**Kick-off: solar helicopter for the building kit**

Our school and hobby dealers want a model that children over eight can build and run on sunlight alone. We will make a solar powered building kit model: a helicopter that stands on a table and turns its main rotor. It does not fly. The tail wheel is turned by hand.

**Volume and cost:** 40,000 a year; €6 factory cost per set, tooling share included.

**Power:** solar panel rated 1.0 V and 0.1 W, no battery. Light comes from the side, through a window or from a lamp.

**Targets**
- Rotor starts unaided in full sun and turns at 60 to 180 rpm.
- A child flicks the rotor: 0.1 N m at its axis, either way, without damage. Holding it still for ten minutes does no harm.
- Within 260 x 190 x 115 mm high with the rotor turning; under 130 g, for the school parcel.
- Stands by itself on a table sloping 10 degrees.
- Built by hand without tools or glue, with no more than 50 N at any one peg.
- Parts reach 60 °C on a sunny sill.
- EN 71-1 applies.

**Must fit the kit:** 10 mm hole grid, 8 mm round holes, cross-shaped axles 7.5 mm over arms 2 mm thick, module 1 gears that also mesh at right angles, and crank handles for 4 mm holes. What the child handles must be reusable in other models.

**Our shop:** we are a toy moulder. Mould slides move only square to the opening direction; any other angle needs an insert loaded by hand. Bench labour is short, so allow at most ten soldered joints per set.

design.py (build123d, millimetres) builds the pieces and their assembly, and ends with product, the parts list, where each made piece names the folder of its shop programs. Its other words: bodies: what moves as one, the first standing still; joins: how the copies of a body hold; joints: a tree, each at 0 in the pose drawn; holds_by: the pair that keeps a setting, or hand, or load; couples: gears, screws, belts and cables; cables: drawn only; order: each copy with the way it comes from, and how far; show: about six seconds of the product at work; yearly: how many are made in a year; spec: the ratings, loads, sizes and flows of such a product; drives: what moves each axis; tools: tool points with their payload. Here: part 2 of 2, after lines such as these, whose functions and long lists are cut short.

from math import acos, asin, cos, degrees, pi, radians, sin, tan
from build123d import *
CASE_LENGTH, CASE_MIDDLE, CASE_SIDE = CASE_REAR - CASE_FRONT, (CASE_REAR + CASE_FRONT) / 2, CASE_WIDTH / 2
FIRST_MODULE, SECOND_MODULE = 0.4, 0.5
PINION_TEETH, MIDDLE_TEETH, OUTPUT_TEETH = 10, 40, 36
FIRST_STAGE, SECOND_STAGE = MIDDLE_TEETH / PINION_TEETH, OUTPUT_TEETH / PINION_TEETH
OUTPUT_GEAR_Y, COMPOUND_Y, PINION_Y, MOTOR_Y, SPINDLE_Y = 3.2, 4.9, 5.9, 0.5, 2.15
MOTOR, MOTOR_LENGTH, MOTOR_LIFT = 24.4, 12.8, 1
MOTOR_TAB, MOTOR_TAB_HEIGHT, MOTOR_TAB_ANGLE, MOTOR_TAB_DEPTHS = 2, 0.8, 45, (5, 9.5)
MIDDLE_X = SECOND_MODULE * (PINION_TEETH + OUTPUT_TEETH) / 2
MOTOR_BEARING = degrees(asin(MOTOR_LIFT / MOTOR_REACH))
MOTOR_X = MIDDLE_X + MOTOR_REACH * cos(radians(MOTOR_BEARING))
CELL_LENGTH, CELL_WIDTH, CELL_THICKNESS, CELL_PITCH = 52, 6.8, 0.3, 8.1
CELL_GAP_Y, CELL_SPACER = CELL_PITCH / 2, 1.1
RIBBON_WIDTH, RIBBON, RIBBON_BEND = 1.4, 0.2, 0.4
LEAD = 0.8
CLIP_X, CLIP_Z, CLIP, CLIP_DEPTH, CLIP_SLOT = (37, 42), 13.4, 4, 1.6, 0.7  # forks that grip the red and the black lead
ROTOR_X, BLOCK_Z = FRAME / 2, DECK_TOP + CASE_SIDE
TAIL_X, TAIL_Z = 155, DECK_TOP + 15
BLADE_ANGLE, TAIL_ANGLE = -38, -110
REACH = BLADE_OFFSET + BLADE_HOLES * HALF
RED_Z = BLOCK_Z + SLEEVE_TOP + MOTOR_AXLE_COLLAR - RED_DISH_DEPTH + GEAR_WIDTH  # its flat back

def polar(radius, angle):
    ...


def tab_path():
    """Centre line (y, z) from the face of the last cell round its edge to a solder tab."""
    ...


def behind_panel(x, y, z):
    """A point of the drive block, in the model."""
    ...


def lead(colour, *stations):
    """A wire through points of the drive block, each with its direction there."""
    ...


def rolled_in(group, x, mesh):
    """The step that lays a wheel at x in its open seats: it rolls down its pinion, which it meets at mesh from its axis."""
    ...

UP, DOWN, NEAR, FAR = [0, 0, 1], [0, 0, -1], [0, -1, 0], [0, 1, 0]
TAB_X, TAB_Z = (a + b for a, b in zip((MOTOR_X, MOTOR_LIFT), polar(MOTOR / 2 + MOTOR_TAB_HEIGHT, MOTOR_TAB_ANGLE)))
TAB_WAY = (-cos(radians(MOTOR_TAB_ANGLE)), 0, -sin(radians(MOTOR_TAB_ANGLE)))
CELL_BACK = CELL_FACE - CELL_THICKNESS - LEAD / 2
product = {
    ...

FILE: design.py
    # The blades lie between the red and the yellow gear, and are keyed to the latter by the heads of their pins.
    # The motor sits tight in two open saddles and the spindle in two open seats; the cover shuts both in.
    # The block stands on two pegs: one in the frame, one in the upper short beam, which the lower one ties to the frame from beneath.
    "joins": [
        *[[f"Leg-{k}", f"Skid-{(k + 1) // 2}", "press"] for k in (1, 2, 3, 4)],
        *[[f"Anchor pin-{k}", held, "press"] for k in (1, 2, 3, 4) for held in (f"Leg-{k}", f"Dual beam-{(k + 1) // 2}")],
        *[[f"Anchor pin-{k + 4}", held, "press"] for k in (1, 2) for held in (f"Dual beam-{k}", "Frame-1")],
        *[[f"Joint pin-{k}", held, "snap"] for k in (1, 2) for held in (f"Dual beam-{k}", "Frame-1")],
        *[[f"Anchor pin-{k}", held, "press"] for k in (7, 8) for held in ("Long beam-1", "Frame-1")],
        *[[f"Anchor pin-{k}", held, "press"] for k in (9, 10) for held in ("Long beam-1", "Long beam-2")],
        *[[f"Anchor pin-{k}", held, "press"] for k, above in ((11, "Short beam-1"), (12, "Short beam-1"), (13, "Frame-1")) for held in ("Short beam-2", above)],
        ["Dual beam-3", "Long beam-2", "press"],
        ["Casing-1", "Frame-1", "press"],
        ["Casing-1", "Short beam-1", "press"],
        ["Cover-1", "Casing-1", "snap"],
        *[[f"Solar cell-{k}", "Cover-1", "glue"] for k in (1, 2, 3)],
        *[[f"Link ribbon-{k}", f"Solar cell-{n}", "solder"] for k in (1, 2) for n in (k, k + 1)],
        ["End ribbon-1", "Solar cell-3", "solder"],
        ["Pinion-1", "Motor shaft-1", "press"],
        *[["Output axle-1", held, "press"] for held in ("Output gear-1", "Sleeve-1", "Sleeve-2")],
        *[["Motor axle-1", held, "press"] for held in ("Sleeve-1", "Red gear-1", "Yellow gear-1")],
        *[[f"Shaft pin-{k}", f"Blade-{n}", "press"] for k in (1, 2) for n in (1, 2)],
        ["Short axle-1", "Blue gear-1", "press"],
    ],
    "joints": [
        {"name": "rotor", "type": "hinge", "on": "airframe", "moves": "rotor", "at": behind_panel(0, 0, 0), "axis": UP},
        {"name": "middle gear", "type": "hinge", "on": "airframe", "moves": "middle gear", "at": behind_panel(MIDDLE_X, COMPOUND_Y, 0), "axis": UP},
        {"name": "motor", "type": "hinge", "on": "airframe", "moves": "armature", "at": behind_panel(MOTOR_X, 0, MOTOR_LIFT), "axis": UP},
        {"name": "tail gear", "type": "hinge", "on": "airframe", "moves": "tail gear", "at": [TAIL_X, 0, TAIL_Z], "axis": NEAR, "holds_by": "hand"},  # it has no drive and turns freely
    ],
    "couples": [
        {"follows": "middle gear", "drive": "rotor", "ratio": -SECOND_STAGE, "between": ["Compound gear-1", "Output gear-1"]},
        {"follows": "motor", "drive": "middle gear", "ratio": -FIRST_STAGE, "between": ["Pinion-1", "Compound gear-1"]},
    ],
    # Estimated for a motor of 7.5 mN m an ampere and 15 ohms, through 14.4 to 1 at 80%, in full sun: at stall the cells drive about 80 mA through it at 1.2 V
    "drives": [{"joint": "rotor", "by": ["Motor-1", "Motor shaft-1"], "rated": 0.003, "peak": 0.007, "speed": 660, "brake": False}],
    # It carries nothing: the tool point is a blade's tip
    "tools": [{"on": "Blade-1", "at": list(Vector(ROTOR_X, 0, RED_Z) + Vector(polar(REACH, BLADE_ANGLE))), "payload_kg": 0}],
    # One rail: three cells in series, 1.0 V nominal, 1.7 V open and 105 mA shorted behind the cover, straight to the motor; no driver, switch, brake or sensor.
    # Plus is the red lead from the back of the lowest cell, minus the black lead from the end ribbon; the rotor turns anticlockwise seen from above. Shade stops the motor.
    # Each lead is gripped by a fork of the cover. Both are soldered to the motor's tabs on the bench, and are long enough for the cover to lie beside the tub
    # while motor and gears go in. Their slack lies in the rear bay, behind the motor and the partition
    "cables": [
        lead("red", ((CASE_MIDDLE + CELL_PITCH, -CELL_PITCH, CELL_BACK), (1, 0, 0)), ((33, -CELL_PITCH, CELL_BACK), (1, 0, 0)), ((CLIP_X[0], -CELL_GAP_Y, CLIP_Z), (0, 1, 0)),
             ((38, 0, 8), (0, 0, -1)), ((38, -1, -2), (0, 0, -1)), ((38, -5.5, -6), (0, -1, 0)), ((38, -10, -2), (0, 0, 1)), ((38, -10, 8), (0, 0, 1)), ((35, -9.5, 12), (-1, 0, 0)),
             ((TAB_X, MOTOR_Y - MOTOR_TAB_DEPTHS[1], TAB_Z), TAB_WAY)),
        lead("black", ((CASE_MIDDLE, CELL_PITCH + tab_path()[-1][0] - RIBBON / 2 - LEAD / 2, CLIP_Z), (1, 0, 0)), ((36, 10, CLIP_Z), (1, 0, 0)), ((CLIP_X[1], CELL_GAP_Y, CLIP_Z), (0, -1, 0)),
             ((41, 0.5, 9), (0, 0, -1)), ((38, 5, 1), (-1, 1, -1)), ((32, 8, -2), (-1, 0, 0)), ((29, 7, 3), (0, 0, 1)), ((34, 2.5, 10), (1, -1, 0.5)), ((34.5, -3, 12), (-0.5, -1, 0)),
             ((TAB_X, MOTOR_Y - MOTOR_TAB_DEPTHS[0], TAB_Z), TAB_WAY)),
    ],
    "order": [
        # Each cell gets its ribbon on the face and is laid in the cover; the ribbon's tail is then soldered to the back of the cell before it
        *[{"group": f"tabbed cell {k}", "steps": [{"put": [f"Solar cell-{k}"]}, {"put": [tab], "from": NEAR, "travel": 10}]}
          for k, tab in ((1, "Link ribbon-1"), (2, "Link ribbon-2"), (3, "End ribbon-1"))],
        {"group": "panel", "steps": [{"put": ["Cover-1"]}, *[{"put": [f"@tabbed cell {k}"], "from": FAR, "travel": 20} for k in (3, 2, 1)]]},
        {"group": "middle", "steps": [{"put": ["Spindle-1"]}, {"put": ["Compound gear-1"], "from": UP, "travel": 10}]},
        {"group": "output", "steps": [{"put": ["Output axle-1"]}, {"put": ["Output gear-1"], "from": DOWN, "travel": 25}]},
        {"group": "motor", "steps": [{"put": ["Motor-1", "Motor shaft-1"]}, {"put": ["Pinion-1"], "from": UP, "travel": 10}]},
        {"group": "block", "steps": [
            {"put": ["Casing-1"]},
            {"put": ["@motor"], "from": NEAR, "travel": 30},
            rolled_in("@middle", MIDDLE_X, polar(FIRST_MODULE * MIDDLE_TEETH / 2, MOTOR_BEARING)),
            rolled_in("@output", 0, polar(SECOND_MODULE * OUTPUT_TEETH / 2, 0)),
            {"put": ["Sleeve-1"], "from": UP, "travel": 15},
            {"put": ["Sleeve-2"], "from": DOWN, "travel": 15},
            {"put": ["@panel"], "from": NEAR, "travel": 20}]},
        {"group": "tie", "steps": [{"put": ["Short beam-2"]}, {"put": [f"Anchor pin-{k}" for k in (11, 12, 13)], "from": UP, "travel": 10}]},
        *[{"group": f"landing gear {k}", "steps": [
            {"put": [f"Skid-{k}"]},
            {"put": [f"Leg-{2 * k - 1}", f"Leg-{2 * k}"], "from": UP, "travel": 10},
            {"put": [f"Anchor pin-{2 * k - 1}", f"Anchor pin-{2 * k}"], "from": inward, "travel": 10},
            {"put": [f"Dual beam-{k}"], "from": inward, "travel": 10},
            {"put": [f"Anchor pin-{k + 4}", f"Joint pin-{k}"], "from": UP, "travel": 15}]} for k, inward in ((1, FAR), (2, NEAR))],
        {"group": "blades", "steps": [
            {"put": ["Blade-1"]},
            {"put": ["Blade-2"], "from": UP, "travel": 10},
            {"put": ["Shaft pin-1", "Shaft pin-2"], "from": UP, "travel": 20}]},
        {"put": ["Long beam-1"]},
        {"put": [f"Anchor pin-{k}" for k in (7, 8, 9, 10)], "from": UP, "travel": 10},
        {"put": ["Frame-1"], "from": UP, "travel": 10},
        {"put": ["Long beam-2"], "from": UP, "travel": 15},
        {"put": ["@tie"], "from": DOWN, "travel": 20},
        {"put": ["Short beam-1"], "from": UP, "travel": 15},
        {"put": ["@landing gear 1"], "from": DOWN, "travel": 25},
        {"put": ["@landing gear 2"], "from": DOWN, "travel": 25},
        {"put": ["@block"], "from": UP, "travel": 20},
        {"put": ["Motor axle-1"], "from": UP, "travel": 10},
        {"put": ["Red gear-1"], "from": UP, "travel": 25},
        {"put": ["@blades"], "from": UP, "travel": 30},
        {"put": ["Yellow gear-1"], "from": UP, "travel": 15},
        {"put": ["Dual beam-3"], "from": UP, "travel": 10},
        {"put": ["Short axle-1"], "from": FAR, "travel": 25},
        {"put": ["Blue gear-1"], "from": NEAR, "travel": 15},
    ],
    "show": [
        {"move": {"rotor": 180}, "seconds": 1},
        {"move": {"rotor": 1620}, "seconds": 3, "steady": True},
        {"move": {"rotor": 2160, "tail gear": 360}, "seconds": 2},
    ],
    "spec": {"grams": 108, "volts": 1, "watts": 0.1},
}
